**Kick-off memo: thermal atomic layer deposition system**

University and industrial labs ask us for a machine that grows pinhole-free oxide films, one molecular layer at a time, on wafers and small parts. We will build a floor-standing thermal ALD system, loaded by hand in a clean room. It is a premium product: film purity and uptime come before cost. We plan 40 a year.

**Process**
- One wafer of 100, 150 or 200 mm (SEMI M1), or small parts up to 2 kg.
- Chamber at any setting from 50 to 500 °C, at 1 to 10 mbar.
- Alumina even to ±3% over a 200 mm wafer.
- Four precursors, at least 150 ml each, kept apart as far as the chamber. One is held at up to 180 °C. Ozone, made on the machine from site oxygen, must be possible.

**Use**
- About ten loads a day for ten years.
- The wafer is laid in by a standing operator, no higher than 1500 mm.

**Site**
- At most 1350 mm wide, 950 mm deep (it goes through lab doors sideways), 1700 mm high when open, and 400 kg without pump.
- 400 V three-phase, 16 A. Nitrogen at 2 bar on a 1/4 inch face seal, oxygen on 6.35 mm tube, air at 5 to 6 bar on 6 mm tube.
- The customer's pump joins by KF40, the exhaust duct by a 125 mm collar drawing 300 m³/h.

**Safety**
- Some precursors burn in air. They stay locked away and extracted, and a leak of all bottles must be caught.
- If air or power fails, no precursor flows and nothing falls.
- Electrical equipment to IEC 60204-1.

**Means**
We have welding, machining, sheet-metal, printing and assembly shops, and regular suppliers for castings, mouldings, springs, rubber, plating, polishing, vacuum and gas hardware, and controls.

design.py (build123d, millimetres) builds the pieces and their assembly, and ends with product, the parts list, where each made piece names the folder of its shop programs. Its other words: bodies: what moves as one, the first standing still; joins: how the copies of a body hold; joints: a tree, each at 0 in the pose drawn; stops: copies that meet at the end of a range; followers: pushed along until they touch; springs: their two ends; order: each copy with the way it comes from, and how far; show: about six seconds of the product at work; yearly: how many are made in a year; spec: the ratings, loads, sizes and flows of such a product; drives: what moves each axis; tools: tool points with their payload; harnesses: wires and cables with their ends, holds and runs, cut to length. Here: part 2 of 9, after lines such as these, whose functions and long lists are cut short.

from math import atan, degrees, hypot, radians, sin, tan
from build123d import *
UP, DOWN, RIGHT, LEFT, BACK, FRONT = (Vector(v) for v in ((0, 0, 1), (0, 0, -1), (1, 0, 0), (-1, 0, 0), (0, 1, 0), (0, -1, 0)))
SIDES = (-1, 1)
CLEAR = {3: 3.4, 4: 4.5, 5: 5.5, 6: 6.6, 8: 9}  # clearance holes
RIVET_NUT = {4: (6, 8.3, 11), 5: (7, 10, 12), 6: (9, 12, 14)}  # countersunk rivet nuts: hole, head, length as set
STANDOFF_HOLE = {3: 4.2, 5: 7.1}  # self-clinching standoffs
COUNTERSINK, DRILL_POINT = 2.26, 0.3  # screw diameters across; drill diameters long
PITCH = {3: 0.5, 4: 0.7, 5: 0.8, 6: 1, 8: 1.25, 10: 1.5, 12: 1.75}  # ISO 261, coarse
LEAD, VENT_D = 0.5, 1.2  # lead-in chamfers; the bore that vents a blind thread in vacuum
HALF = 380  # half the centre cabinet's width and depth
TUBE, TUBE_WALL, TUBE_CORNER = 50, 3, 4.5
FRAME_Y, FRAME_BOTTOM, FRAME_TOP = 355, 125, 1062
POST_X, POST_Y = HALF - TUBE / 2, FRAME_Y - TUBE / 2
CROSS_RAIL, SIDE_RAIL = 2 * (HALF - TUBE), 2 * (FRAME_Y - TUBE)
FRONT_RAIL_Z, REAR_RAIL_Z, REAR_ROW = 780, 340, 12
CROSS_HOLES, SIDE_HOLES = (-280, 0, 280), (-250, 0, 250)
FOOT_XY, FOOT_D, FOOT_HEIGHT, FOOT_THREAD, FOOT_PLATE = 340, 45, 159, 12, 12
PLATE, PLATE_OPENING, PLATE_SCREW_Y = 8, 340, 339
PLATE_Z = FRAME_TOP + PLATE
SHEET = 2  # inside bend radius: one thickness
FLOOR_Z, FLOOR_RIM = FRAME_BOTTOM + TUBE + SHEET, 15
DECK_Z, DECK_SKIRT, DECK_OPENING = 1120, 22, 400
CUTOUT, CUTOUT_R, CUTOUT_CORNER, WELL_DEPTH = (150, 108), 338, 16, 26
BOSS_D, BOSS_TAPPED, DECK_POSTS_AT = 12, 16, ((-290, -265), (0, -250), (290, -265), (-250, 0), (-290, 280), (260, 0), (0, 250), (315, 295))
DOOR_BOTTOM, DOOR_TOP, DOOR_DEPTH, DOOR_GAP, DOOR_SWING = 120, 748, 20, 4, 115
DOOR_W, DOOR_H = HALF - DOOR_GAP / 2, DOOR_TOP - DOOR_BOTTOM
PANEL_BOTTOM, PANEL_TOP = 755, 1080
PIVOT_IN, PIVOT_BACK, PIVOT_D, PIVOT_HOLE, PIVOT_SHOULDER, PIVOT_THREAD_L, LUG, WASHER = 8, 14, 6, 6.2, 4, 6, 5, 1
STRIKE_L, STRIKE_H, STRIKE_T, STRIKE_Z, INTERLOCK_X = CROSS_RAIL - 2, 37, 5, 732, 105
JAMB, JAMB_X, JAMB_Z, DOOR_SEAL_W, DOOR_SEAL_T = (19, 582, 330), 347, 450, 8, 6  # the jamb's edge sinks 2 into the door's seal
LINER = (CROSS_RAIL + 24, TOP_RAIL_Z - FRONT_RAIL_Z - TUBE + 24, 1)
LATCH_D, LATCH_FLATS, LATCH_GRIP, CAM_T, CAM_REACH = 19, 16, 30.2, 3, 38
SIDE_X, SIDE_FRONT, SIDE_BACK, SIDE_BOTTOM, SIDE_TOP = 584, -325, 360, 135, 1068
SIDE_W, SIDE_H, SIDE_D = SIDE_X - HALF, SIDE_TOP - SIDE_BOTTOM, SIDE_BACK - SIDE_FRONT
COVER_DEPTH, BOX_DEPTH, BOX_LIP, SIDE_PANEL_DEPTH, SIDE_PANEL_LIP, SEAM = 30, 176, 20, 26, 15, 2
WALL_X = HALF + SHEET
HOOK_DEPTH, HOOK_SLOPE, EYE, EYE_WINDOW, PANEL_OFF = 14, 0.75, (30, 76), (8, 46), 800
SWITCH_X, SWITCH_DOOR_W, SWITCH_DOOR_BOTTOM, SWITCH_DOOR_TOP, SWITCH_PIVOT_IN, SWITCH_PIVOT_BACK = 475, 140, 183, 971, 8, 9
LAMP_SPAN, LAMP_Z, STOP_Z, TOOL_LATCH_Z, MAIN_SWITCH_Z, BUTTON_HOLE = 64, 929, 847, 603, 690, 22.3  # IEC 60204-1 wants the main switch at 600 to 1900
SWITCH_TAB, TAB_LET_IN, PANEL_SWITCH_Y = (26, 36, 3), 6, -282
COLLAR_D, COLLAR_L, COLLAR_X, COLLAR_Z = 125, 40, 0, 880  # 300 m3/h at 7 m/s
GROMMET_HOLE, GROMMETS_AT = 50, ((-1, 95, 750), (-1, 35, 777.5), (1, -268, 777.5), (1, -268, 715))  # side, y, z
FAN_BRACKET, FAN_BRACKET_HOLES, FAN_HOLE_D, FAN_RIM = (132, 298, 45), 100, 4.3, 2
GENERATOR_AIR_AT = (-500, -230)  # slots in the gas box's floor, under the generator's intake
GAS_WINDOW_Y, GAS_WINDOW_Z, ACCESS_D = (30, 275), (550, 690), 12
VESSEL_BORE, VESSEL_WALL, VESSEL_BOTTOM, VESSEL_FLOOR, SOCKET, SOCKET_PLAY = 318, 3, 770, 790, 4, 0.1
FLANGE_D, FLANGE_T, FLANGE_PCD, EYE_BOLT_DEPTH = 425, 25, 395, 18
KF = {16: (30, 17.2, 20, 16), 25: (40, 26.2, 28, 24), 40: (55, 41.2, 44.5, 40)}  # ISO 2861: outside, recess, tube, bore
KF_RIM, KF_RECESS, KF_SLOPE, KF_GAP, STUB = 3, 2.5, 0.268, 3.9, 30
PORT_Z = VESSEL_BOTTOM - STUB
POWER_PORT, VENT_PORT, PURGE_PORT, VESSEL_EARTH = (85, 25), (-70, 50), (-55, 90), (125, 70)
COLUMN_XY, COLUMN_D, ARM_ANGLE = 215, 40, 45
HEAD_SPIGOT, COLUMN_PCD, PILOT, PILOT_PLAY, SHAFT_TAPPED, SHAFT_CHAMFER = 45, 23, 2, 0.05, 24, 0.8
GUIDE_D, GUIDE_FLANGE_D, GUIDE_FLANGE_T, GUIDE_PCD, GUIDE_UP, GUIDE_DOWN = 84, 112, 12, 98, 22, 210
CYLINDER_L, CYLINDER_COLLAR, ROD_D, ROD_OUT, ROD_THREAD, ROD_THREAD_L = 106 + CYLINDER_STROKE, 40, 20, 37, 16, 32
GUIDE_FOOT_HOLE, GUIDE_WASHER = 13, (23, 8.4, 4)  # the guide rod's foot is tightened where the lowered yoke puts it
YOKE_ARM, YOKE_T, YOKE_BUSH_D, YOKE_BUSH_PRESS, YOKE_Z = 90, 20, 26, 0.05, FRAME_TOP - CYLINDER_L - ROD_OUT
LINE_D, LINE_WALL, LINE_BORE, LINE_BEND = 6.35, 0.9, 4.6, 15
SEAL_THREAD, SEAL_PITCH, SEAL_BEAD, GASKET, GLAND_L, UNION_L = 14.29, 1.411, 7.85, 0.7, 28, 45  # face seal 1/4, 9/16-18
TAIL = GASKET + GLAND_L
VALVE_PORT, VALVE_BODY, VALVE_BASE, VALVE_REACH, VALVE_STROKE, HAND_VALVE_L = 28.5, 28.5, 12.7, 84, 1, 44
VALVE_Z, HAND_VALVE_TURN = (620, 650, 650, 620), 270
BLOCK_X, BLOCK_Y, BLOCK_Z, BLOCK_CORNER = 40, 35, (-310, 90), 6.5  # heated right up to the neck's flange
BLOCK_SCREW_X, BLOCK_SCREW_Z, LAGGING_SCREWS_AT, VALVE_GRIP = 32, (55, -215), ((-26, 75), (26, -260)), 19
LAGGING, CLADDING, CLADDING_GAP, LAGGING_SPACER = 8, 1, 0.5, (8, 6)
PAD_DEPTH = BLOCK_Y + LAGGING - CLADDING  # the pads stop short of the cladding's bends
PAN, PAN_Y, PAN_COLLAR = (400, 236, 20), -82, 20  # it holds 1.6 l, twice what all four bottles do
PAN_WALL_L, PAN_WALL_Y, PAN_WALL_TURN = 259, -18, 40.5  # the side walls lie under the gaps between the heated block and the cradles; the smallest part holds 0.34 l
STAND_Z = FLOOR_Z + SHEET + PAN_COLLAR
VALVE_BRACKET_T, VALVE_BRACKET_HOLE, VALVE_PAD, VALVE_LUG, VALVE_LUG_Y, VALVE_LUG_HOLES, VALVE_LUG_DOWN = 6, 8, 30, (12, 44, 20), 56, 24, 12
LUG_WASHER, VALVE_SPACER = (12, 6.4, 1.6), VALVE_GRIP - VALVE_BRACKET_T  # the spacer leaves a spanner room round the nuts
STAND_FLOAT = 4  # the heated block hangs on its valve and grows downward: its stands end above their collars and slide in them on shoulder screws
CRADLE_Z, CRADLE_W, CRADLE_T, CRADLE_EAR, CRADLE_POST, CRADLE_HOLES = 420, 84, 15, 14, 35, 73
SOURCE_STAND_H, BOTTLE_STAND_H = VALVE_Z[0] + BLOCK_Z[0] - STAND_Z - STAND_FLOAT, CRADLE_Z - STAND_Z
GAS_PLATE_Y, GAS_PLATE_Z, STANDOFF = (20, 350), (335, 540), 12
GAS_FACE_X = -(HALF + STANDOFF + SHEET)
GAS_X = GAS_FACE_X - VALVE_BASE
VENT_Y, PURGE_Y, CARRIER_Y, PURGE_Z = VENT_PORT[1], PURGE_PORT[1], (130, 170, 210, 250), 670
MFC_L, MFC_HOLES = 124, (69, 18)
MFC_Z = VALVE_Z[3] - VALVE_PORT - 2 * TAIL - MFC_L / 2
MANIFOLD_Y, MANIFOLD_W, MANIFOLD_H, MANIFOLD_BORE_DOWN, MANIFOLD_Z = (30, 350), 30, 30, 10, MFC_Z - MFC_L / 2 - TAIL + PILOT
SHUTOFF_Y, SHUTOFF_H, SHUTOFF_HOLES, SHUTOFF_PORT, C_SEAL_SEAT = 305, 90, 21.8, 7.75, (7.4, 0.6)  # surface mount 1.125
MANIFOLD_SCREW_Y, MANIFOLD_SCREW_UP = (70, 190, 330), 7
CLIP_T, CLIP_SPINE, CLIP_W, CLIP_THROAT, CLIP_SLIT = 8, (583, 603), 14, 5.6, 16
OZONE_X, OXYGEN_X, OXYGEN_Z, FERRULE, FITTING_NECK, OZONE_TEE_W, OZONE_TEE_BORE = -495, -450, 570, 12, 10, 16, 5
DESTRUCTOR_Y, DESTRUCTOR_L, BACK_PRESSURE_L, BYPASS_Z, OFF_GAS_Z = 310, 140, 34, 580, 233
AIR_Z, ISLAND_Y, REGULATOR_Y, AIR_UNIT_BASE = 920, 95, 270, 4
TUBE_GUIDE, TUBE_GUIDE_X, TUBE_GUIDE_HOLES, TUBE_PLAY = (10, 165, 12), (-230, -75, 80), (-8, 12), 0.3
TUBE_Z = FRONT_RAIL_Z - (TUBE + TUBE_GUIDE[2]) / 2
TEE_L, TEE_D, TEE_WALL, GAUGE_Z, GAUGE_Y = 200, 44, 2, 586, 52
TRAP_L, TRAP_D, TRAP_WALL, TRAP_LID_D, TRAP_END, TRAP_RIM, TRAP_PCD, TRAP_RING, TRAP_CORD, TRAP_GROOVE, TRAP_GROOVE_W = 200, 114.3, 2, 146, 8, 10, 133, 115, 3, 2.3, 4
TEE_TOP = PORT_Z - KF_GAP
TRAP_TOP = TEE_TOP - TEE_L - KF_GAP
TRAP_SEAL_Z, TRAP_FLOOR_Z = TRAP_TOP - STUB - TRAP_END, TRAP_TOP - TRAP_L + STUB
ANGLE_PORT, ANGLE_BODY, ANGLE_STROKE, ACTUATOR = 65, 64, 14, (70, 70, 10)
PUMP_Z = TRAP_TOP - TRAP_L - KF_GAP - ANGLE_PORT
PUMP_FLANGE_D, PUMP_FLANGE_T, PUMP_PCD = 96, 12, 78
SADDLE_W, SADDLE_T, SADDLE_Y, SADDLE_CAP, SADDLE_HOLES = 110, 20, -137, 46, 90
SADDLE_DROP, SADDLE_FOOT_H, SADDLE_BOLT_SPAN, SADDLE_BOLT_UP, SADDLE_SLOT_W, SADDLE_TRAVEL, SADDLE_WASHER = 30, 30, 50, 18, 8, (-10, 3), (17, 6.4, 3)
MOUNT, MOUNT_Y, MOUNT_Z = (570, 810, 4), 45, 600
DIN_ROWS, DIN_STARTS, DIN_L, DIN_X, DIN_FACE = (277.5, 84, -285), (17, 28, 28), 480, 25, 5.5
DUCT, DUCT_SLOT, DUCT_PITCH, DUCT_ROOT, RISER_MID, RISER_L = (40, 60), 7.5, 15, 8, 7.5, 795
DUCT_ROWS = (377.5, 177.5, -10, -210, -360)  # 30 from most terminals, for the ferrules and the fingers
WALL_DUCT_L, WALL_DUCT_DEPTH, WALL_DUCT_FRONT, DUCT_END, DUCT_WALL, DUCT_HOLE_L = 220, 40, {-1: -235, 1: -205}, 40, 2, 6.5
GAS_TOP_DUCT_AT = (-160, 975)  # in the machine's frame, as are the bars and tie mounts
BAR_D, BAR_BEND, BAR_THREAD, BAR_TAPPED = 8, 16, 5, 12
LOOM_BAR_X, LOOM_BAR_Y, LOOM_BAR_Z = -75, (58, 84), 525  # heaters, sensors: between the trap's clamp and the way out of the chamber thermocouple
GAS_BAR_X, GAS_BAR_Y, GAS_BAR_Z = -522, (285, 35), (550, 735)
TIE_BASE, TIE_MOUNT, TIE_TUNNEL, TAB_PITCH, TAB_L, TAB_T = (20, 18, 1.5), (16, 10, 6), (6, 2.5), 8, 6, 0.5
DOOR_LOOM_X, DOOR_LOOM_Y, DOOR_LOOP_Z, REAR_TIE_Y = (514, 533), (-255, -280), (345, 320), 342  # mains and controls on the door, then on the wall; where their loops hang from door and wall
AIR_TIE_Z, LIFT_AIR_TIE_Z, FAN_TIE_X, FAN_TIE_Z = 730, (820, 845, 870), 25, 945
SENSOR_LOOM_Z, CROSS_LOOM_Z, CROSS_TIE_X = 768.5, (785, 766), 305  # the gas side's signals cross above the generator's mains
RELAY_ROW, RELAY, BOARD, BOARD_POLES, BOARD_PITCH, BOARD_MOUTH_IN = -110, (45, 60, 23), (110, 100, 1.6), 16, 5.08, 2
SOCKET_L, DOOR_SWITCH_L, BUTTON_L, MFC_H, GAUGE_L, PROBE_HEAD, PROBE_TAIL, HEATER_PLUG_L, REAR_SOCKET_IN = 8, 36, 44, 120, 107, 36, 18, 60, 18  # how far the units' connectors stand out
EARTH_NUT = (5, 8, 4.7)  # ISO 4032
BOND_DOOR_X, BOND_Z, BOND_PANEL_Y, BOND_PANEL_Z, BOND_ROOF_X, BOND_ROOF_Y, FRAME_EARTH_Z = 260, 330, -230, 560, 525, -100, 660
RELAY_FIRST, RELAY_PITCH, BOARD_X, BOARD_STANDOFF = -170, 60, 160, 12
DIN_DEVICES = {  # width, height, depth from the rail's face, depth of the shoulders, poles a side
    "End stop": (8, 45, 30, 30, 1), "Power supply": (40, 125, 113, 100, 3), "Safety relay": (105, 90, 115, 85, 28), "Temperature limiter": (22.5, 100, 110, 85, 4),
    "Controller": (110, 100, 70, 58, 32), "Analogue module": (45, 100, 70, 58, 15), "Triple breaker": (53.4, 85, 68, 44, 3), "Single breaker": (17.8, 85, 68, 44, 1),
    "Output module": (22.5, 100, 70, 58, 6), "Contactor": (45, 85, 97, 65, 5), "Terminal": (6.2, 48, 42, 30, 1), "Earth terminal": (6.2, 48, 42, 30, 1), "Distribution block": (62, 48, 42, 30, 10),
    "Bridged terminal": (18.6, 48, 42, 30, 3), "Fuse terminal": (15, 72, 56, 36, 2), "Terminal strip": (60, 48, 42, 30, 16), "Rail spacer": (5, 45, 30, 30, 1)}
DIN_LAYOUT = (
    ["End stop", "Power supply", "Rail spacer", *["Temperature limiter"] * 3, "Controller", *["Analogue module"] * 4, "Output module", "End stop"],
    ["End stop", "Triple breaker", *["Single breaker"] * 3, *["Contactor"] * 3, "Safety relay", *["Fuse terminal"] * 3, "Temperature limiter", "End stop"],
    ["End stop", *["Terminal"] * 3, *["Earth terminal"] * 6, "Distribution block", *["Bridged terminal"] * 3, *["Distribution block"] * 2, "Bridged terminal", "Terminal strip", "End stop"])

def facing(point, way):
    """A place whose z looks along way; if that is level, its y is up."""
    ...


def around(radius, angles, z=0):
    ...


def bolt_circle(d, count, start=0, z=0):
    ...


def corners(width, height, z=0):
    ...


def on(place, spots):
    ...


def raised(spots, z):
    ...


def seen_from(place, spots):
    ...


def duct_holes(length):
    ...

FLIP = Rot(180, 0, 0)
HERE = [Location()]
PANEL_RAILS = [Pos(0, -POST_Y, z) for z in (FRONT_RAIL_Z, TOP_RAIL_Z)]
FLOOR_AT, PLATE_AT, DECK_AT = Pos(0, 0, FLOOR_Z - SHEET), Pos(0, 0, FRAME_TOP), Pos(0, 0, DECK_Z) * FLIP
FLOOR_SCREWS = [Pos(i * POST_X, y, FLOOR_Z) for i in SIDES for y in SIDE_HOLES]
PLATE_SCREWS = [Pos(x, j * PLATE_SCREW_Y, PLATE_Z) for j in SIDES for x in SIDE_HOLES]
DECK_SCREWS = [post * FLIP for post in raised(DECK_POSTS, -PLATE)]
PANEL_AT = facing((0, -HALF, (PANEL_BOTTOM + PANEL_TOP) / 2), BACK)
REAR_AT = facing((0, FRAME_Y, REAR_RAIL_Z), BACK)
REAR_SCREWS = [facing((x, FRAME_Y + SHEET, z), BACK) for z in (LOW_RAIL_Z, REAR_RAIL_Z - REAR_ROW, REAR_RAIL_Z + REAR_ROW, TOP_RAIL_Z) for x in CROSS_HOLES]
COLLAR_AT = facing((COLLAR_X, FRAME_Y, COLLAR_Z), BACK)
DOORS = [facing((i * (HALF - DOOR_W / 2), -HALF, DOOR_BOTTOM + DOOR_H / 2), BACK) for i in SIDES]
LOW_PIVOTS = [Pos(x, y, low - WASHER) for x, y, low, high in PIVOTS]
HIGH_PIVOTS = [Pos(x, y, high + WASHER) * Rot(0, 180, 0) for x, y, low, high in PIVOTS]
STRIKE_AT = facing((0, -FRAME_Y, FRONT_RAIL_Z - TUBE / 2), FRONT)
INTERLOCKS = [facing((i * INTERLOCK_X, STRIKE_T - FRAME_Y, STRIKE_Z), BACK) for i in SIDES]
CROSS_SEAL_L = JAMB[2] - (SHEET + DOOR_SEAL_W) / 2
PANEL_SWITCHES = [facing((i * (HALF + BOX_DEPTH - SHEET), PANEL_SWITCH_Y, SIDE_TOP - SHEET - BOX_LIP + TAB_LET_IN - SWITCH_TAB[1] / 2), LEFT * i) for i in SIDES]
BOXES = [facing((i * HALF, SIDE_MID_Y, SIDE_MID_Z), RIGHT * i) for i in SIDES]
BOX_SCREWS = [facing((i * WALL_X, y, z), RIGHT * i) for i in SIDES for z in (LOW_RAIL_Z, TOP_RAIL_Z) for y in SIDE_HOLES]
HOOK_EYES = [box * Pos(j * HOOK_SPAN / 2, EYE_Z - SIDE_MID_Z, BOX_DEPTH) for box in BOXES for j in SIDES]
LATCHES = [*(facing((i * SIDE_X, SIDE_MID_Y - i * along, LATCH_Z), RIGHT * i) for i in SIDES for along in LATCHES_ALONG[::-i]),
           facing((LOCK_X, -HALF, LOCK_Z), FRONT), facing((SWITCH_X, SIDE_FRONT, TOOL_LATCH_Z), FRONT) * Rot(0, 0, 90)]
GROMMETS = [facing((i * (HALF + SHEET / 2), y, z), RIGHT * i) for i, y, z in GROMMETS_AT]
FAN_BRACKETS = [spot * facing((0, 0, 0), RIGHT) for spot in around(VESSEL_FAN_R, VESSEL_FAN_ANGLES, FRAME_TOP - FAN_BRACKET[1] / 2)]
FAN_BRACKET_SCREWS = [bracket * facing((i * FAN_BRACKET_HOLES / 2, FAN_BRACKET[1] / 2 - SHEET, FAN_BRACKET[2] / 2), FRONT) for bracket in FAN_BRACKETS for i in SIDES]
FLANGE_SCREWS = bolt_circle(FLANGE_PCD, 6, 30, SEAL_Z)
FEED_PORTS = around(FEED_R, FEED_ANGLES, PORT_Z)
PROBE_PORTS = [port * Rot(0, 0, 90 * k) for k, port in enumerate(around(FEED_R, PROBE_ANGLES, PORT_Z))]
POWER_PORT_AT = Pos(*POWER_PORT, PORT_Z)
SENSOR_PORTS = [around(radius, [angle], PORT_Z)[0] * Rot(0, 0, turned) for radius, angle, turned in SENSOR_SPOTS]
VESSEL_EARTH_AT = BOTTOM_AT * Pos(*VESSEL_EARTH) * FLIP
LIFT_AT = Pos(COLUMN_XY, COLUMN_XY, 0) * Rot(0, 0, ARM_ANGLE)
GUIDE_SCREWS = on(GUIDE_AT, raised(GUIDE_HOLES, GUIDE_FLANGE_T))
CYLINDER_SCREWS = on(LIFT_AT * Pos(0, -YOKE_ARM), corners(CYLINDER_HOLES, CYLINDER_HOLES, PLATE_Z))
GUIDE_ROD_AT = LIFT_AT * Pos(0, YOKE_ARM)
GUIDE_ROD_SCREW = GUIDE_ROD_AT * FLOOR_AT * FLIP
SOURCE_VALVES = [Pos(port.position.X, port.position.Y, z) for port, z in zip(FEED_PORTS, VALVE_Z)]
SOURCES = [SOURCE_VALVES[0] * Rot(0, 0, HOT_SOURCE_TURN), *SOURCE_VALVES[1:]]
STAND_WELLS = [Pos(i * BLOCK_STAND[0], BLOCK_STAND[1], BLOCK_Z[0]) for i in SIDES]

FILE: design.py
BOTTOM_PADS, TOP_PADS = ([Rot(0, 0, 90 - 90 * i) * Pos(0, PAD_DEPTH / 2, z) for i in SIDES] for z in (BLOCK_Z[0] - LAGGING, BLOCK_Z[1]))
SOURCE_STANDS = raised(on(SOURCES[0], STAND_WELLS), -SOURCE_STAND_H)
CRADLES = [Pos(source.position.X, source.position.Y, CRADLE_Z) for source in SOURCES[1:]]
BOTTLE_STANDS = [cradle * Pos(0, CRADLE_POST, -BOTTLE_STAND_H) for cradle in CRADLES]
JAW_SCREWS = [facing((i * CRADLE_HOLES / 2, -CRADLE_EAR, CRADLE_T / 2), FRONT) for i in SIDES]
MFCS = [Plane(origin=(GAS_FACE_X, y, MFC_Z), x_dir=UP, z_dir=LEFT).location for y in (*CARRIER_Y, PURGE_Y)]
MFC_FEET = [Pos(i * MFC_HOLES[0] / 2, i * MFC_HOLES[1] / 2) * FLIP for i in SIDES]
MFC_SCREWS = [mfc * foot for mfc in MFCS for foot in raised(MFC_FEET, SHEET)]
VENT_VALVE_AT = Pos(GAS_X, VENT_Y, MFC_Z + MFC_L / 2 - VALVE_PORT)
VALVE_FEET = [facing((VALVE_BASE, 9 * i, 9 * i), RIGHT) for i in SIDES]
VENT_SCREWS = on(VENT_VALVE_AT, raised(VALVE_FEET, SHEET))
HOT_VALVE_SCREWS, *VALVE_SCREWS = (on(valve, raised(VALVE_FEET, VALVE_GRIP)) for valve in SOURCE_VALVES)
VALVE_BRACKETS = [valve * facing((VALVE_BASE + VALVE_SPACER, 0, 0), RIGHT) for valve in SOURCE_VALVES[1:]]
VALVE_PAD_HOLES = seen_from(VALVE_BRACKETS[0], VALVE_SCREWS[0])
VALVE_LUGS = [Pos(bracket.position.X, bracket.position.Y + VALVE_LUG_Y, VESSEL_BOTTOM) for bracket in VALVE_BRACKETS]
LUG_HOLES = [facing((0, i * VALVE_LUG_HOLES / 2, -VALVE_LUG_DOWN), RIGHT) for i in SIDES]
LUG_WASHERS = [lug * hole for lug in VALVE_LUGS for hole in raised(LUG_HOLES, VALVE_BRACKET_T)]
OZONE_VALVE_AT = Plane(origin=(GAS_X, CARRIER_Y[3], VALVE_Z[3]), x_dir=FRONT, z_dir=RIGHT).location
PULSE_VALVES = [*SOURCE_VALVES, OZONE_VALVE_AT]
OUTLET, INLET, CARRIER = (facing(way * VALVE_PORT, way) for way in (UP, DOWN, BACK))
GAS_PLATE_AT = facing((GAS_FACE_X + SHEET, sum(GAS_PLATE_Y) / 2, sum(GAS_PLATE_Z) / 2), LEFT)
GAS_PLATE_W, GAS_PLATE_H = (b - a for a, b in (GAS_PLATE_Y, GAS_PLATE_Z))
GAS_PLATE_SCREWS = on(GAS_PLATE_AT, corners(GAS_PLATE_W - 20, GAS_PLATE_H - 20, SHEET))
MANIFOLD_AT = Pos(GAS_X, 0, MANIFOLD_Z)
MANIFOLD_ENDS = [facing((0, y, -MANIFOLD_BORE_DOWN), way) for y, way in zip(MANIFOLD_Y, (FRONT, BACK))]
SHUTOFF_AT, SHUTOFF_PORTS = MANIFOLD_AT * Pos(VALVE_BASE - MANIFOLD_W / 2, SHUTOFF_Y), [Location(), Pos(0, -SHUTOFF_PORT)]
SHUTOFF_SCREWS = corners(SHUTOFF_HOLES, SHUTOFF_HOLES, 8)
MANIFOLD_SCREWS = [facing((GAS_FACE_X + SHEET, y, MANIFOLD_Z - MANIFOLD_H + MANIFOLD_SCREW_UP), RIGHT) for y in MANIFOLD_SCREW_Y]
UNIONS = [*(facing((*port, VESSEL_BOTTOM + SOCKET - UNION_L), DOWN) for port in (VENT_PORT, PURGE_PORT)),
          MANIFOLD_AT * facing((0, MANIFOLD_Y[1] - SOCKET + UNION_L, -MANIFOLD_BORE_DOWN), BACK)]
FACE_SEALS = {  # at the male bead, z toward the gland
    **{f"{name} {k}": valve * port for k, valve in enumerate(PULSE_VALVES, 1) for name, port in (("outlet", OUTLET), ("inlet", INLET), ("carrier", CARRIER))},
    **{f"{name} {k}": mfc * facing((way.X * MFC_L / 2, 0, VALVE_BASE), way) for k, mfc in enumerate(MFCS, 1) for name, way in (("supply", LEFT), ("metered", RIGHT))},
    "supply 6": VENT_VALVE_AT * INLET, "metered 6": VENT_VALVE_AT * OUTLET, "vent": UNIONS[0], "purge": UNIONS[1], "nitrogen": UNIONS[2]}
ORIFICES = {"vent": "Vent orifice-1", "inlet 5": "Ozone orifice-1"}
PLAIN_SEALS = [seal for seal in FACE_SEALS if seal not in ORIFICES]
TAILS = {name: (seal * Pos(0, 0, TAIL)).position for name, seal in FACE_SEALS.items()}
OZONE_TEE_AT = Pos(OZONE_X, CARRIER_Y[3], VALVE_Z[3])
OZONE_BRANCH = TAILS["inlet 5"].X - OZONE_X + PILOT
OZONE_TEE_PORTS = [facing(way * reach, way) for way, reach in ((RIGHT, OZONE_BRANCH), (FRONT, OZONE_TEE_W / 2), (DOWN, OZONE_TEE_W / 2))]  # valve, generator, bypass
DESTRUCTOR_CRADLE = Pos(OZONE_X, DESTRUCTOR_Y, SIDE_BOTTOM + 2 * SHEET + BOTTLE_STAND_H) * Rot(0, 0, -90)
DESTRUCTOR_STAND = DESTRUCTOR_CRADLE * Pos(0, CRADLE_POST, -BOTTLE_STAND_H)
DESTRUCTOR_SCREW = DESTRUCTOR_STAND * Pos(0, 0, -SHEET) * FLIP
DESTRUCTOR_AT, BACK_PRESSURE_AT = (DESTRUCTOR_CRADLE * Pos(0, 0, (CRADLE_T + i * DESTRUCTOR_L) / 2) for i in SIDES)
ISLAND_AT, REGULATOR_AT = (facing((-WALL_X, y, AIR_Z), LEFT) for y in (ISLAND_Y, REGULATOR_Y))
ISLAND_HOLES, REGULATOR_HOLES = corners(176, 50, AIR_UNIT_BASE), [Pos(15 * i, 66, AIR_UNIT_BASE) for i in SIDES]
AIR_SCREWS = on(ISLAND_AT, ISLAND_HOLES) + on(REGULATOR_AT, REGULATOR_HOLES)
AIR_NUTS = raised(AIR_SCREWS, -AIR_UNIT_BASE)
ISLAND_EXHAUSTS = [facing(way * 82 + Vector(0, 22, 15), way) for way in (LEFT, RIGHT)]
TUBE_GUIDES = [Pos(x, -POST_Y, TUBE_Z) for x in TUBE_GUIDE_X]
TUBE_GUIDE_SCREWS = [guide * Pos(0, y, -TUBE_GUIDE[2] / 2) * FLIP for guide in TUBE_GUIDES for y in TUBE_GUIDE_HOLES]
LINE_COMB_AT = facing((-HALF, sum(GAS_WINDOW_Y) / 2, sum(CLIP_SPINE) / 2), RIGHT)
COMB_SCREWS = [facing((CLIP_T - HALF, y + 10 * i, sum(CLIP_SPINE) / 2), RIGHT) for i, y in zip(SIDES, GAS_WINDOW_Y)]
LINE_CLIPS = [facing((-HALF, y, z), RIGHT) for y, z in ((VENT_Y, PURGE_Z), (PURGE_Y, PURGE_Z), *zip(CARRIER_Y[:3], VALVE_Z))]

GAUGE_PORT_AT = facing((0, GAUGE_Y, GAUGE_Z), FRONT) * Rot(0, 0, -90)
TEE_BRANCH = facing((0, TEE_D / 2, GAUGE_Z - TEE_TOP + TEE_L - STUB - SOCKET), BACK)
GAUGE_AT = GAUGE_PORT_AT * Pos(0, 0, -KF_GAP) * FLIP
PUMP_VALVE_AT, SADDLE_AT, PUMP_PILOT = Pos(0, 0, PUMP_Z), Pos(0, SADDLE_Y, PUMP_Z), Pos(0, -65, 47)
PUMP_FLANGE_AT = facing((0, FRAME_Y + SHEET, PUMP_Z), BACK)
PUMP_HOLES = bolt_circle(PUMP_PCD, 4, 45)
PUMP_SCREWS = [PUMP_FLANGE_AT * hole * FLIP for hole in bolt_circle(PUMP_PCD, 4, 45, -SHEET)]
TRAP_HOLES = bolt_circle(TRAP_PCD, 6, 30)
TRAP_SCREWS = raised(TRAP_HOLES, TRAP_SEAL_Z + TRAP_END)
SADDLE_SCREWS = [SADDLE_AT * Pos(i * SADDLE_HOLES / 2, 0, SADDLE_CAP) for i in SIDES]
SADDLE_FOOT_AT = Pos(0, SADDLE_Y - SADDLE_T, STAND_Z)
SADDLE_BOLTS = [facing((i * SADDLE_BOLT_SPAN / 2, -SADDLE_T / 2, SADDLE_BOLT_UP), FRONT) for i in SIDES]
SADDLE_FOOT_HOLES = [Pos(i * SADDLE_HOLES / 2, 0) for i in SIDES]
PAN_AT = Pos(0, PAN_Y, FLOOR_Z)
PAN_ENDS = [PAN_AT * facing((i * PAN[0] / 2, 0, PAN[2] / 2), RIGHT * i) for i in SIDES]
PAN_DIVIDER_AT = PAN_AT * facing((0, 0, (PAN[2] + SHEET) / 2), RIGHT)
PAN_SIDE_WALLS = [PAN_AT * Pos(i * (PAN[0] + SHEET) / 4, PAN_WALL_Y, SHEET) * Rot(0, 0, -PAN_WALL_TURN * i) for i in SIDES]
SADDLE_FEET = on(SADDLE_FOOT_AT, SADDLE_FOOT_HOLES)
PAN_COLLARS = raised([*SADDLE_FEET, *raised(SOURCE_STANDS, -STAND_FLOAT), *BOTTLE_STANDS], -PAN_COLLAR)
STAND_SCREWS = [foot * FLIP for foot in raised(SADDLE_FEET + BOTTLE_STANDS, -PAN_COLLAR - 2 * SHEET)]
FLOAT_SCREWS = [foot * FLIP for foot in SOURCE_STANDS]
STUBS_16 = [*FEED_PORTS, *PROBE_PORTS, GAUGE_PORT_AT, *SENSOR_PORTS]  # at the flange's face, z toward the tube
STUBS_40 = [Pos(0, 0, PORT_Z), Pos(0, 0, TEE_TOP) * FLIP, Pos(0, 0, TEE_TOP - TEE_L), Pos(0, 0, TRAP_TOP) * FLIP, Pos(0, 0, TRAP_TOP - TRAP_L),
            PUMP_FLANGE_AT * Pos(0, 0, -STUB), PUMP_FLANGE_AT * Pos(0, 0, PUMP_FLANGE_T + STUB) * FLIP]
JOINTS_16, JOINTS_25 = raised(STUBS_16, -KF_GAP / 2), raised([POWER_PORT_AT * Rot(0, 0, 90)], -KF_GAP / 2)
JOINTS_40 = raised([*(STUBS_40[k] * Rot(0, 0, -90) for k in (0, 2, 4)),
                    facing((0, ANGLE_PORT + KF_GAP, PUMP_Z), BACK) * Rot(0, 0, 180), STUBS_40[5] * Rot(0, 0, 90)], -KF_GAP / 2)
KF_JOINTS = [(size, joint) for size, joints in zip(KF, (JOINTS_16, JOINTS_25, JOINTS_40)) for joint in joints]
WING_SCREW_AT = {size: facing((KF[size][0] / 2 + 14, -9, 0), FRONT) for size in KF}

MOUNT_AT = facing((HALF + STANDOFF + MOUNT[2], MOUNT_Y, MOUNT_Z), RIGHT)
MOUNT_SCREWS = [MOUNT_AT * Pos(i * (MOUNT[0] / 2 - 10), j * (MOUNT[1] / 2 - 12)) for i in SIDES for j in SIDES]
STANDOFFS = raised(GAS_PLATE_SCREWS, -SHEET - STANDOFF) + raised(MOUNT_SCREWS, -MOUNT[2] - STANDOFF)
DIN_RAILS, DUCTS = ([MOUNT_AT * Pos(DIN_X, y) for y in rows] for rows in (DIN_ROWS, DUCT_ROWS))
RISER_AT, CROSS_DUCT_AT = MOUNT_AT * Pos(DIN_X - DIN_L / 2 - DUCT[0] / 2 - 2, RISER_MID) * Rot(0, 0, 90), facing((0, TUBE - FRAME_Y, FRONT_RAIL_Z), BACK)
DIN_SCREWS = [rail * Pos(i * (DIN_L / 2 - 10), 0, 1) for rail in DIN_RAILS for i in SIDES]
DUCT_SCREWS = [duct * hole for duct in DUCTS for hole in duct_holes(DIN_L)] + on(RISER_AT, duct_holes(RISER_L))
CROSS_DUCT_SCREWS = on(CROSS_DUCT_AT, duct_holes(DIN_L))
AIR, GAS_SIDE, SIGNALS, POWER, GAS_TOP = range(5)  # the four grommets and the ducts that lead to them, then the duct over the generator
WALL_DUCTS = {**{k: facing((side * HALF, WALL_DUCT_FRONT[side] + WALL_DUCT_L / 2, z), LEFT * side) for k, (side, _, z) in enumerate(GROMMETS_AT) if k != AIR},
              GAS_TOP: facing((-WALL_X, *GAS_TOP_DUCT_AT), LEFT)}
RISER_GAPS = [Pos(place.position.Z - RISER_AT.position.Z, 0) for place in (*DUCTS, GROMMETS[POWER])]


def duct_screws(*ducts):
    return [WALL_DUCTS[k] * hole for k in ducts for hole in duct_holes(WALL_DUCT_L)]


def duct_nuts(*ducts):
    return raised(duct_screws(*ducts), -DUCT_WALL)


COMB_NUTS, RAIL_NUTS = raised(COMB_SCREWS, -CLIP_T), raised(CROSS_DUCT_SCREWS, -DUCT_WALL) + raised(TUBE_GUIDE_SCREWS, -TUBE_GUIDE[2])
DRAUGHT_SWITCH_AT, DRAUGHT_SOCKET = facing((WALL_X, SIDE_FRONT + 53, STOP_Z + 30), RIGHT), facing((0, 20 + SOCKET_L, 30), BACK)
RELAYS = [MOUNT_AT * Pos(RELAY_FIRST + RELAY_PITCH * k, RELAY_ROW) for k in range(4)]  # on thermal paste: the plate spreads their 5 W each
RELAY_HOLES = [Pos(0, i * 23.8, 3) for i in SIDES]
RELAY_SCREWS = [relay * hole for relay in RELAYS for hole in RELAY_HOLES]
BOARD_AT = MOUNT_AT * Pos(BOARD_X, RELAY_ROW, BOARD_STANDOFF - MOUNT[2])
BOARD_HOLES = corners(BOARD[0] - 12, BOARD[1] - 12, BOARD[2])
BOARD_SCREWS = on(BOARD_AT, BOARD_HOLES)
EARTH_SCREW = MOUNT_AT * Pos(DIN_X + 15 * DUCT_PITCH, DIN_ROWS[2] - 30)
EARTH_BOLT_AT, EARTH_STUD_AT = facing((WALL_X, SIDE_FRONT + 45, DUCTS[4].position.Z), RIGHT), facing((SWITCH_X, SIDE_FRONT + SHEET, DOOR_LOOP_Z[0] + 45), BACK)
EARTH_LUGS = [EARTH_BOLT_AT * Pos(0, 0, EARTH_NUT[2]), EARTH_STUD_AT * Pos(0, 0, 1), VESSEL_EARTH_AT]  # box, switch door, vessel
BOND_STUDS = [  # earth straps: front doors, side panels, then their other ends on posts and boxes; last the frame's own earth
    *(facing((i * BOND_DOOR_X, SHEET - HALF, BOND_Z), BACK) for i in SIDES), *(facing((i * (SIDE_X - SHEET), BOND_PANEL_Y, BOND_PANEL_Z), LEFT * i) for i in SIDES),
    *(facing((i * (HALF - TUBE), -POST_Y, BOND_Z), LEFT * i) for i in SIDES), *(facing((i * BOND_ROOF_X, BOND_ROOF_Y, SIDE_TOP - 2 * SHEET), DOWN) for i in SIDES),
    facing((HALF - TUBE, -POST_Y, FRAME_EARTH_Z), LEFT)]
DIN_PLACES = [(name, rail * Pos(start - DIN_L / 2 + sum(DIN_DEVICES[n][0] for n in row[:k]) + DIN_DEVICES[name][0] / 2, 0, 2))
              for rail, start, row in zip(DIN_RAILS, DIN_STARTS, DIN_LAYOUT) for k, name in enumerate(row)]
LOOM_BARS = [Pos(HALF, y, LOOM_BAR_Z) for y in LOOM_BAR_Y]
LOOM_BAR_ROUTE = [(HALF, 0, LOOM_BAR_Z), (LOOM_BAR_X, 0, LOOM_BAR_Z), (LOOM_BAR_X, 0, FLOOR_Z)]
GAS_BAR_ROUTE = [(x, GAS_BAR_Y[j], GAS_BAR_Z[k]) for x, j, k in ((-WALL_X, 0, 0), (GAS_BAR_X, 0, 0), (GAS_BAR_X, 1, 0), (GAS_BAR_X, 1, 1), (-WALL_X, 1, 1))]
BAR_WALL_SCREWS = [facing((WALL_X, y, LOOM_BAR_Z), RIGHT) for y in LOOM_BAR_Y]

BAR_FLOOR_SCREWS = [facing((LOOM_BAR_X, y, FLOOR_Z - SHEET), DOWN) for y in LOOM_BAR_Y]
GAS_BAR_SCREWS = [facing((-HALF, y, z), RIGHT) for y, z in zip(GAS_BAR_Y, GAS_BAR_Z)]


def mount(host, at, out, along):
    """A tie mount's host, and its place: z stands off the sheet, x runs with the loom."""
    return host, Plane(origin=at, x_dir=along, z_dir=out).location


def wall_mount(side, out, y, z, along):
    """On either face of the wall between the source space and a side box."""
    return mount("Gas box-1" if side < 0 else "Electrical box-1", (side * (WALL_X if out.X == side else HALF), y, z), out, along)


def door_mount(loom, z):
    return mount("Switch door-1", (DOOR_LOOM_X[loom], SIDE_FRONT + SHEET, z), BACK, DOWN)


def bracket_mount(number, x, level, depth, out, along):
    bracket = FAN_BRACKETS[number - 1]
    host, place = mount(f"Fan bracket-{number}", (x, level - bracket.position.Z, depth), out, along)
    return host, bracket * place


TIE_MOUNTS = {
    "main switch": door_mount(0, MAIN_SWITCH_Z), "below switch": door_mount(0, MAIN_SWITCH_Z - 130), "mains past latch": door_mount(0, TOOL_LATCH_Z - 128),
    "mains on door": door_mount(0, DOOR_LOOP_Z[0]), "mains on wall": wall_mount(1, RIGHT, DOOR_LOOM_Y[0], DOOR_LOOP_Z[1], UP),
    "lamps": door_mount(1, LAMP_Z - 45), "stop": door_mount(1, STOP_Z - 45), "latch": door_mount(1, TOOL_LATCH_Z + 35), "controls past latch": door_mount(1, TOOL_LATCH_Z - 128),
    "controls on door": door_mount(1, DOOR_LOOP_Z[0]), "controls on wall": wall_mount(1, RIGHT, DOOR_LOOM_Y[1], DOOR_LOOP_Z[1], UP),
    "controls at riser": wall_mount(1, RIGHT, DOOR_LOOM_Y[1], 420, UP),
    "pump": wall_mount(1, RIGHT, REAR_TIE_Y, 300, DOWN), "screen": wall_mount(1, RIGHT, REAR_TIE_Y, 680, UP), "box fan": wall_mount(1, RIGHT, REAR_TIE_Y, 830, DOWN),
    "heaters": wall_mount(1, LEFT, LOOM_BAR_Y[0], 620, UP), "sensors": wall_mount(1, LEFT, LOOM_BAR_Y[1], 620, UP),
    "sensors at duct": wall_mount(1, LEFT, 35, SENSOR_LOOM_Z, FRONT), "reeds": wall_mount(1, LEFT, 185, SENSOR_LOOM_Z, FRONT),
    "sensors at grommet": wall_mount(1, LEFT, -217, SENSOR_LOOM_Z, FRONT), "heaters at grommet": wall_mount(1, LEFT, -217, GROMMETS[POWER].position.Z, FRONT),
    "gas side at grommet": wall_mount(-1, RIGHT, -4, CROSS_LOOM_Z[0], FRONT), "generator at grommet": wall_mount(-1, RIGHT, -4, CROSS_LOOM_Z[1], FRONT),
    **{f"{loom} {side}": mount("Panel rail-1", (i * CROSS_TIE_X, TUBE - FRAME_Y, z), BACK, RIGHT)
       for loom, z in zip(("gas side", "generator"), CROSS_LOOM_Z) for i, side in zip(SIDES, ("left", "right"))},
    **{f"{fitting} air": wall_mount(1, LEFT, -70, z, BACK) for fitting, z in zip(("throttle", "rod lock", "lowering regulator"), LIFT_AIR_TIE_Z)},
    "air at grommet": wall_mount(-1, RIGHT, 5, AIR_TIE_Z, FRONT), "air in front": wall_mount(-1, RIGHT, -120, AIR_TIE_Z, FRONT), "island": wall_mount(-1, LEFT, -28, 850, DOWN),
    "left fan": bracket_mount(1, FAN_TIE_X, FAN_TIE_Z, SHEET, UP, RIGHT), "right fan": bracket_mount(2, -FAN_TIE_X, FAN_TIE_Z, SHEET, UP, LEFT),
    "thermostat": bracket_mount(2, FAN_BRACKET[0] / 2, 785, 30, RIGHT, UP)}


def on_rail(device):
    return [place for name, place in DIN_PLACES if name == device]


# Features, added to the part that is being built

def block(x, y, z, mode=Mode.ADD):
    """Each side is a pair of limits, or a width about the middle."""
    spans = [side if isinstance(side, tuple) else (-side / 2, side / 2) for side in (x, y, z)]
    with Locations(tuple(sum(span) / 2 for span in spans)):
        Box(*(abs(b - a) for a, b in spans), mode=mode)


def rod(d, low, high, at=HERE, mode=Mode.ADD):
    with Locations(*raised(at, (low + high) / 2)):
        Cylinder(d / 2, abs(high - low), mode=mode)


def bore(d, low, high, at=HERE):
    rod(d, low, high, at, Mode.SUBTRACT)


def prism(sketch, low, high, at=HERE, mode=Mode.ADD):
    with Locations(*raised(at, low)):
        add(extrude(sketch, high - low, dir=UP, mode=Mode.PRIVATE), mode=mode)


def pad(width, height, corner, low, high, at=HERE, mode=Mode.ADD):
    with BuildSketch() as outline:
        RectangleRounded(width, height, corner)
    prism(outline.sketch, low, high, at, mode)


def window(width, height, corner, low, high, at=HERE):
    pad(width, height, corner, low, high, at, Mode.SUBTRACT)


def hexagon(flats, low, high, at=HERE, mode=Mode.ADD):
    with BuildSketch() as outline:
        RegularPolygon(flats / 2, 6, major_radius=False)
    prism(outline.sketch, low, high, at, mode)


def turn(*profile, at=HERE, mode=Mode.ADD):
    """Revolves a profile of (radius, z)."""
    with BuildSketch(Plane.XZ) as section:
        Polygon(*profile, align=None)
    with Locations(*at):
        add(revolve(section.sketch, Axis.Z, mode=Mode.PRIVATE), mode=mode)


def countersink(d, at):
    turn((0, 0), (COUNTERSINK * d / 2, 0), (0, -COUNTERSINK * d / 2), at=at, mode=Mode.SUBTRACT)


def rivet_nut_seat(d, at, wall=TUBE_WALL):
    hole, head, _ = RIVET_NUT[d]
    bore(hole, -wall, 0, at)
    lead_in(hole, at, (head - hole) / 2)


def stud(d, length, z=0):
    """A threaded end on a shoulder at z, with its relief and chamfer."""
    root, relief, tip = d / 2 - 0.75 * PITCH[d], z + 2 * PITCH[d], z + length
    turn((0, z), (root, z), (root, relief), (d / 2, relief), (d / 2, tip - d / 2 + root), (root, tip), (0, tip))


def lead_in(d, at, size=LEAD):
    """Chamfers the mouth of a bore that opens toward +z."""
    turn((0, 0), (d / 2 + size, 0), (d / 2, -size), (0, -size), at=at, mode=Mode.SUBTRACT)


def fold(width, height, depth, sides="NESW", lip=0, sheet=SHEET):
    """A tray with its outer face on z = 0 and flanges toward +z. N and S close the corners and carry the return lips."""
    outer, gap = 2 * sheet, 0.4
    ways = {"N": BACK, "E": RIGHT, "S": FRONT, "W": LEFT}
    edge = {"N": height / 2, "E": width / 2, "S": height / 2, "W": width / 2}
    flat = {side: edge[side] - outer * (side in sides) for side in ways}
    block((-flat["W"], flat["E"]), (-flat["S"], flat["N"]), (0, sheet))
    for side, before, after in zip("NESW", "WNES", "ESWN"):
        if side not in sides:
            continue
        at = [Plane(origin=(0, 0, 0), x_dir=ways[side], z_dir=ways[after]).location]
        returned = lip if side in "NS" else 0
        with BuildSketch() as bends:
            for level, turned in ((outer, -90), (depth - outer, 0))[:2 if returned else 1]:
                with Locations(Pos(flat[side], level) * Rot(0, 0, turned)):
                    add(quarter_ring(sheet, outer))
            if returned:
                with Locations((flat[side], depth)):
                    Rectangle(returned - outer, sheet, align=Align.MAX)
        prism(bends.sketch, -flat[before], flat[after], at)
        with BuildSketch() as wall:
            with Locations((edge[side] - sheet, outer)):
                Rectangle(sheet, depth - outer * (2 if returned else 1), align=Align.MIN)
        start, end = (edge[n] - (sheet + gap) * (n in sides and side in "EW") for n in (before, after))
        prism(wall.sketch, -start, end, at)


def quarter_ring(inner, outer):
    with BuildSketch() as bend:
        Circle(outer)
        Circle(inner, mode=Mode.SUBTRACT)
        Rectangle(outer, outer, align=Align.MIN, mode=Mode.INTERSECT)
    return bend.sketch


def latch_hole(at):
    with BuildSketch() as outline:
        Circle(LATCH_D / 2 + 0.15)
        Rectangle(LATCH_FLATS + 0.3, 2 * LATCH_D, mode=Mode.INTERSECT)
    prism(outline.sketch, -SHEET, 0, at, Mode.SUBTRACT)


def kf_flange(size, length, at=HERE):
    """A solid KF flange and its neck: the face is on z = 0 and looks to -z."""
    outside, recess, tube, _ = (d / 2 for d in KF[size])
    turn((0, KF_RECESS), (recess, KF_RECESS), (recess, 0), (outside, 0), (outside, KF_RIM), (tube, KF_RIM + KF_SLOPE * (outside - tube)), (tube, length), (0, length), at=at)


def male_seal(length, at=HERE):
    """A solid face seal 1/4 male end: the bead is on z = 0 and looks to +z."""
    bead, nose, thread = SEAL_BEAD / 2, 6.1, SEAL_THREAD / 2
    turn((0, -0.4), (bead - 0.6, -0.4), (bead - 0.15, 0), (bead + 0.15, 0), (bead + 0.6, -0.4), (nose, -0.4), (nose, -4.8), (thread, -4.8), (thread, -length), (0, -length), at=at)


def compression_end(at):
    """A compression fitting for tube 6.35."""
    hexagon(14, 0, FITTING_NECK + FERRULE, at)
    bore(LINE_D, FITTING_NECK, FITTING_NECK + FERRULE, at)


def blades(width, at):
    """Two blades for push-on receptacles, DIN 46244."""
    with Locations(*(at * Pos(i * TAB_PITCH / 2, 0, TAB_L / 2) for i in SIDES)):
        Box(TAB_T, width, TAB_L)


def sleeve(outside, inside, length):
    with BuildPart() as part:
        rod(outside, 0, length)
        bore(inside, 0, length)
    return part.part


def bent_line(*points):
    """A gas line through these points, with its origin at the first."""
    points = [Vector(point) - Vector(points[0]) for point in points]
    with BuildPart() as line:
        with BuildLine() as path:
            FilletPolyline(*points, radius=LINE_BEND)
        with BuildSketch(Plane(origin=(0, 0, 0), z_dir=points[1])):
            Circle(LINE_D / 2)
            Circle(LINE_D / 2 - LINE_WALL, mode=Mode.SUBTRACT)
        sweep(path=path.wire())
    return line.part


# Frame

def frame_tube(length, way=RIGHT):
    at = [facing((0, 0, 0), way)]
    pad(TUBE, TUBE, TUBE_CORNER, -length / 2, length / 2, at)
    window(TUBE - 2 * TUBE_WALL, TUBE - 2 * TUBE_WALL, TUBE_CORNER - TUBE_WALL, -length / 2, length / 2, at)


def on_tube(way, *spots):
    return raised([facing(spot, way) for spot in spots], TUBE / 2)


def make_post():
    with BuildPart() as post:
        frame_tube(FRAME_TOP - FRAME_BOTTOM, UP)
    return post.part


def make_side_rail():
    """Upper and lower rails are alike; seats that get no nut stay open."""
    with BuildPart() as rail:
        frame_tube(SIDE_RAIL)
        for way in (UP, FRONT):
            rivet_nut_seat(6, on_tube(way, *((x, 0, 0) for x in SIDE_HOLES)))
    return rail.part


def make_sill():
    with BuildPart() as rail:
        frame_tube(CROSS_RAIL)
        bore(5, -TUBE, 0)  # vents the tube for welding
    return rail.part


def plate_holes():
    rivet_nut_seat(6, on_tube(UP, *((x, POST_Y - PLATE_SCREW_Y, 0) for x in SIDE_HOLES)))


def make_panel_rail():
    """The lower one carries the cable duct and the tube guides, the upper one the top plate; seats that get no nut stay open."""
    with BuildPart() as rail:
        frame_tube(CROSS_RAIL)
        plate_holes()
        for d, way in ((CLEAR[6], FRONT), (12, BACK)):
            bore(d, 0, TUBE, [facing((x, 0, 0), way) for x in CROSS_HOLES[::2]])
        rivet_nut_seat(4, seen_from(PANEL_RAILS[0], RAIL_NUTS))
    return rail.part


def make_rear_rail():
    with BuildPart() as rail:
        frame_tube(CROSS_RAIL)
        plate_holes()
        rivet_nut_seat(5, on_tube(FRONT, *((x, 0, 0) for x in CROSS_HOLES)))
    return rail.part


def make_rear_mid_rail():
    with BuildPart() as rail:
        frame_tube(CROSS_RAIL)
        rivet_nut_seat(5, on_tube(FRONT, *((x, 0, j * REAR_ROW) for x in CROSS_HOLES for j in SIDES)))
    return rail.part


def make_foot_plate():
    with BuildPart() as plate:
        pad(TUBE + 20, TUBE, TUBE_CORNER, -FOOT_PLATE / 2, FOOT_PLATE / 2, [Pos(POST_X - FOOT_XY - 10, POST_Y - FOOT_XY)])
        bore(FOOT_THREAD, -FOOT_PLATE, FOOT_PLATE)
    return plate.part


def make_foot():
    with BuildPart() as foot:
        turn((0, 0), (FOOT_D / 2, 0), (FOOT_D / 2, 4), (FOOT_D / 2 - 4, 9), (10, 18), (8, 22), (0, 22))
        hexagon(17, 22, 34)
        rod(FOOT_THREAD, 34, FOOT_HEIGHT)
    return foot.part


def make_floor_tray():
    with BuildPart() as tray:
        fold(2 * HALF - 4, SIDE_RAIL - 2, FLOOR_RIM, "NS")
        bore(CLEAR[6], -SHEET, 0, seen_from(FLOOR_AT, FLOOR_SCREWS + raised(PAN_COLLARS, -SHEET)))
        bore(GUIDE_FOOT_HOLE, -SHEET, 0, seen_from(FLOOR_AT, [GUIDE_ROD_SCREW]))
        bore(CLEAR[BAR_THREAD], -SHEET, 0, seen_from(FLOOR_AT, BAR_FLOOR_SCREWS))
    return tray.part


def make_top_plate():
    with BuildPart() as plate:
        pad(2 * HALF - 2, 2 * FRAME_Y - 2, 5, 0, PLATE)
        bore(PLATE_OPENING, 0, PLATE)
        bore(GUIDE_D + 1, 0, PLATE, [LIFT_AT])
        bore(CYLINDER_COLLAR + 0.4, 0, PLATE, [LIFT_AT * Pos(0, -YOKE_ARM)])
        bore(CLEAR[6], -PLATE, 0, seen_from(PLATE_AT, PLATE_SCREWS + DECK_SCREWS))
        countersink(6, seen_from(PLATE_AT, PLATE_SCREWS))
        bore(CLEAR[8], -PLATE, 0, seen_from(PLATE_AT, CYLINDER_SCREWS))
        bore(ROD_D, 0, PLATE, [GUIDE_ROD_AT])
        bore(8, -FLANGE_T - PLATE, 0, seen_from(PLATE_AT, FLANGE_SCREWS))
        bore(5, -SHEET - PLATE, 0, seen_from(PLATE_AT, FAN_BRACKET_SCREWS))
        bore(6, -GUIDE_FLANGE_T - PLATE, 0, seen_from(PLATE_AT, GUIDE_SCREWS))
    return plate.part


def make_hinge_lug():
    reach = HALF - FRAME_Y - PIVOT_BACK
    with BuildPart() as lug:
        pad(2 * PIVOT_IN, reach + 8, 2, -LUG, 0, [Pos(0, reach / 2 - 4)])
        bore(5, -LUG, 0)
    return lug.part


def make_switch_door_lug():
    with BuildPart() as lug:
        pad(24, 2 * (SWITCH_PIVOT_BACK - SHEET), 1, -LUG, 0)
        bore(5, -LUG, 0)
    return lug.part


def make_strike():
    with BuildPart() as strike:
        block(STRIKE_L, (-STRIKE_H, 0), (-STRIKE_T, 0))
        bore(12, -STRIKE_T, 0, seen_from(STRIKE_AT, INTERLOCKS))
    return strike.part


def make_door_jamb():
    """Stands on edge on strike, post and sill, and reaches into the door's tray."""
    with BuildPart() as jamb:
        fold(*JAMB, "NS")
    return jamb.part


def make_front_liner():
    """Shuts the source space behind the front panel."""
    with BuildPart() as liner:
        pad(*LINER[:2], 4, 0, LINER[2])
    return liner.part


# Skin

def make_deck():
    with BuildPart() as deck:
        fold(2 * HALF, 2 * HALF, DECK_SKIRT)
        bore(DECK_OPENING, 0, SHEET)
        window(*CUTOUT, CUTOUT_CORNER, -SHEET, 0, seen_from(DECK_AT, around(CUTOUT_R, [ARM_ANGLE], DECK_Z)))
    return deck.part


def make_column_well():
    """Lines three sides of the deck's cut-out."""
    length, width = CUTOUT
    with BuildPart() as well:
        pad(length + 2 * SHEET, width + 2 * SHEET, CUTOUT_CORNER + SHEET, -WELL_DEPTH, 0)
        window(length, width, CUTOUT_CORNER, -WELL_DEPTH, 0)
        block((-length, CUTOUT_CORNER - length / 2), 2 * width, (-WELL_DEPTH, 0), Mode.SUBTRACT)
    return well.part


def weld_boss(length):
    with BuildPart() as boss:
        rod(BOSS_D, 0, length)
        bore(6, 0, BOSS_TAPPED)
    return boss.part


def make_deck_post():
    return weld_boss(DECK_Z - SHEET - PLATE_Z)


def make_panel_post():
    return weld_boss(HALF - SHEET - FRAME_Y)


def make_front_panel():
    with BuildPart() as panel:
        fold(2 * HALF, PANEL_TOP - PANEL_BOTTOM, DOOR_DEPTH)
        bore(CLEAR[6], -2 * LUG, 0, seen_from(PANEL_AT, HIGH_PIVOTS[:2]))
    return panel.part


def pivot_holes(door, index):
    bore(PIVOT_HOLE, 0, PIVOT_SHOULDER, seen_from(door, [LOW_PIVOTS[index], HIGH_PIVOTS[index]]))


def make_left_door():
    with BuildPart() as door:
        fold(DOOR_W, DOOR_H, DOOR_DEPTH)
        pivot_holes(DOORS[0], 0)
    return door.part


def make_right_door():
    with BuildPart() as door:
        fold(DOOR_W, DOOR_H, DOOR_DEPTH)
        pivot_holes(DOORS[1], 1)
        latch_hole(seen_from(DOORS[1], [LATCHES[4]]))
    return door.part


def make_door_strip():
    """Closes the gap between the doors; the right door shuts on it and so holds the left one."""
    with BuildPart() as strip:
        pad(30, DOOR_H - 12, 2, 0, SHEET)
    return strip.part


def make_upright_door_seal():
    with BuildPart() as seal:
        block(DOOR_SEAL_W, JAMB[1] - SHEET + DOOR_SEAL_W, (0, DOOR_SEAL_T))
    return seal.part


def make_cross_door_seal():
    with BuildPart() as seal:
        block(CROSS_SEAL_L, DOOR_SEAL_W, (0, DOOR_SEAL_T))
    return seal.part


def make_rear_panel():
    with BuildPart() as panel:
        block(2 * HALF - 4, (SEAM / 2, FRAME_TOP - REAR_RAIL_Z), (0, SHEET))
        bore(CLEAR[5], -SHEET, 0, seen_from(REAR_AT, REAR_SCREWS[6:]))
        bore(COLLAR_D + 0.2, 0, SHEET, seen_from(REAR_AT, [COLLAR_AT]))
    return panel.part


def make_extraction_collar():
    return sleeve(COLLAR_D, COLLAR_D - 2 * SHEET, COLLAR_L)


def make_bulkhead():
    with BuildPart() as panel:
        block(2 * HALF - 4, (FRAME_BOTTOM - REAR_RAIL_Z, -SEAM / 2), (0, SHEET))
        bore(CLEAR[5], -SHEET, 0, seen_from(REAR_AT, REAR_SCREWS[:6]))
        bore(KF[40][0] + 3, -SHEET, 0, seen_from(REAR_AT, [PUMP_FLANGE_AT]))
        bore(CLEAR[5], -SHEET, 0, seen_from(REAR_AT, PUMP_SCREWS))
    return panel.part


def side_box(index):
    fold(SIDE_D - 4 * SHEET, SIDE_H - 2 * SHEET, BOX_DEPTH, "NS", BOX_LIP)
    bore(CLEAR[6], -SHEET, 0, seen_from(BOXES[index], BOX_SCREWS[6 * index:][:6]))
    bore(STANDOFF_HOLE[5], 0, SHEET, seen_from(BOXES[index], STANDOFFS[4 * index:][:4]))
    bore(GROMMET_HOLE, -SHEET, SHEET, seen_from(BOXES[index], GROMMETS[2 * index:][:2]))
    window(*SWITCH_TAB[:2], 1, -SHEET, 0, seen_from(BOXES[index], [PANEL_SWITCHES[index]]))  # locates the switch's tab for welding
    window(*EYE, 1, -SHEET, 0, seen_from(BOXES[index], HOOK_EYES[2 * index:][:2]))


def make_gas_box():
    with BuildPart() as box:
        side_box(0)
        middle = facing((-HALF, sum(GAS_WINDOW_Y) / 2, sum(GAS_WINDOW_Z) / 2), LEFT)
        window(GAS_WINDOW_Y[1] - GAS_WINDOW_Y[0], GAS_WINDOW_Z[1] - GAS_WINDOW_Z[0], 10, 0, SHEET, seen_from(BOXES[0], [middle]))
        rivet_nut_seat(4, seen_from(BOXES[0], AIR_NUTS + COMB_NUTS + duct_nuts(GAS_SIDE, GAS_TOP)), SHEET)
        bore(CLEAR[BAR_THREAD], -SHEET, 0, seen_from(BOXES[0], GAS_BAR_SCREWS))
        bore(ACCESS_D, 0, STANDOFF, seen_from(BOXES[0], MFC_SCREWS + VENT_SCREWS))  # the key reaches each unit's screws from the source space
        bore(CLEAR[6], -SHEET, 0, seen_from(BOXES[0], [DESTRUCTOR_SCREW]))
        vent_slots(BOXES[0], [Pos(*GENERATOR_AIR_AT, SIDE_BOTTOM + 2 * SHEET)])
    return box.part
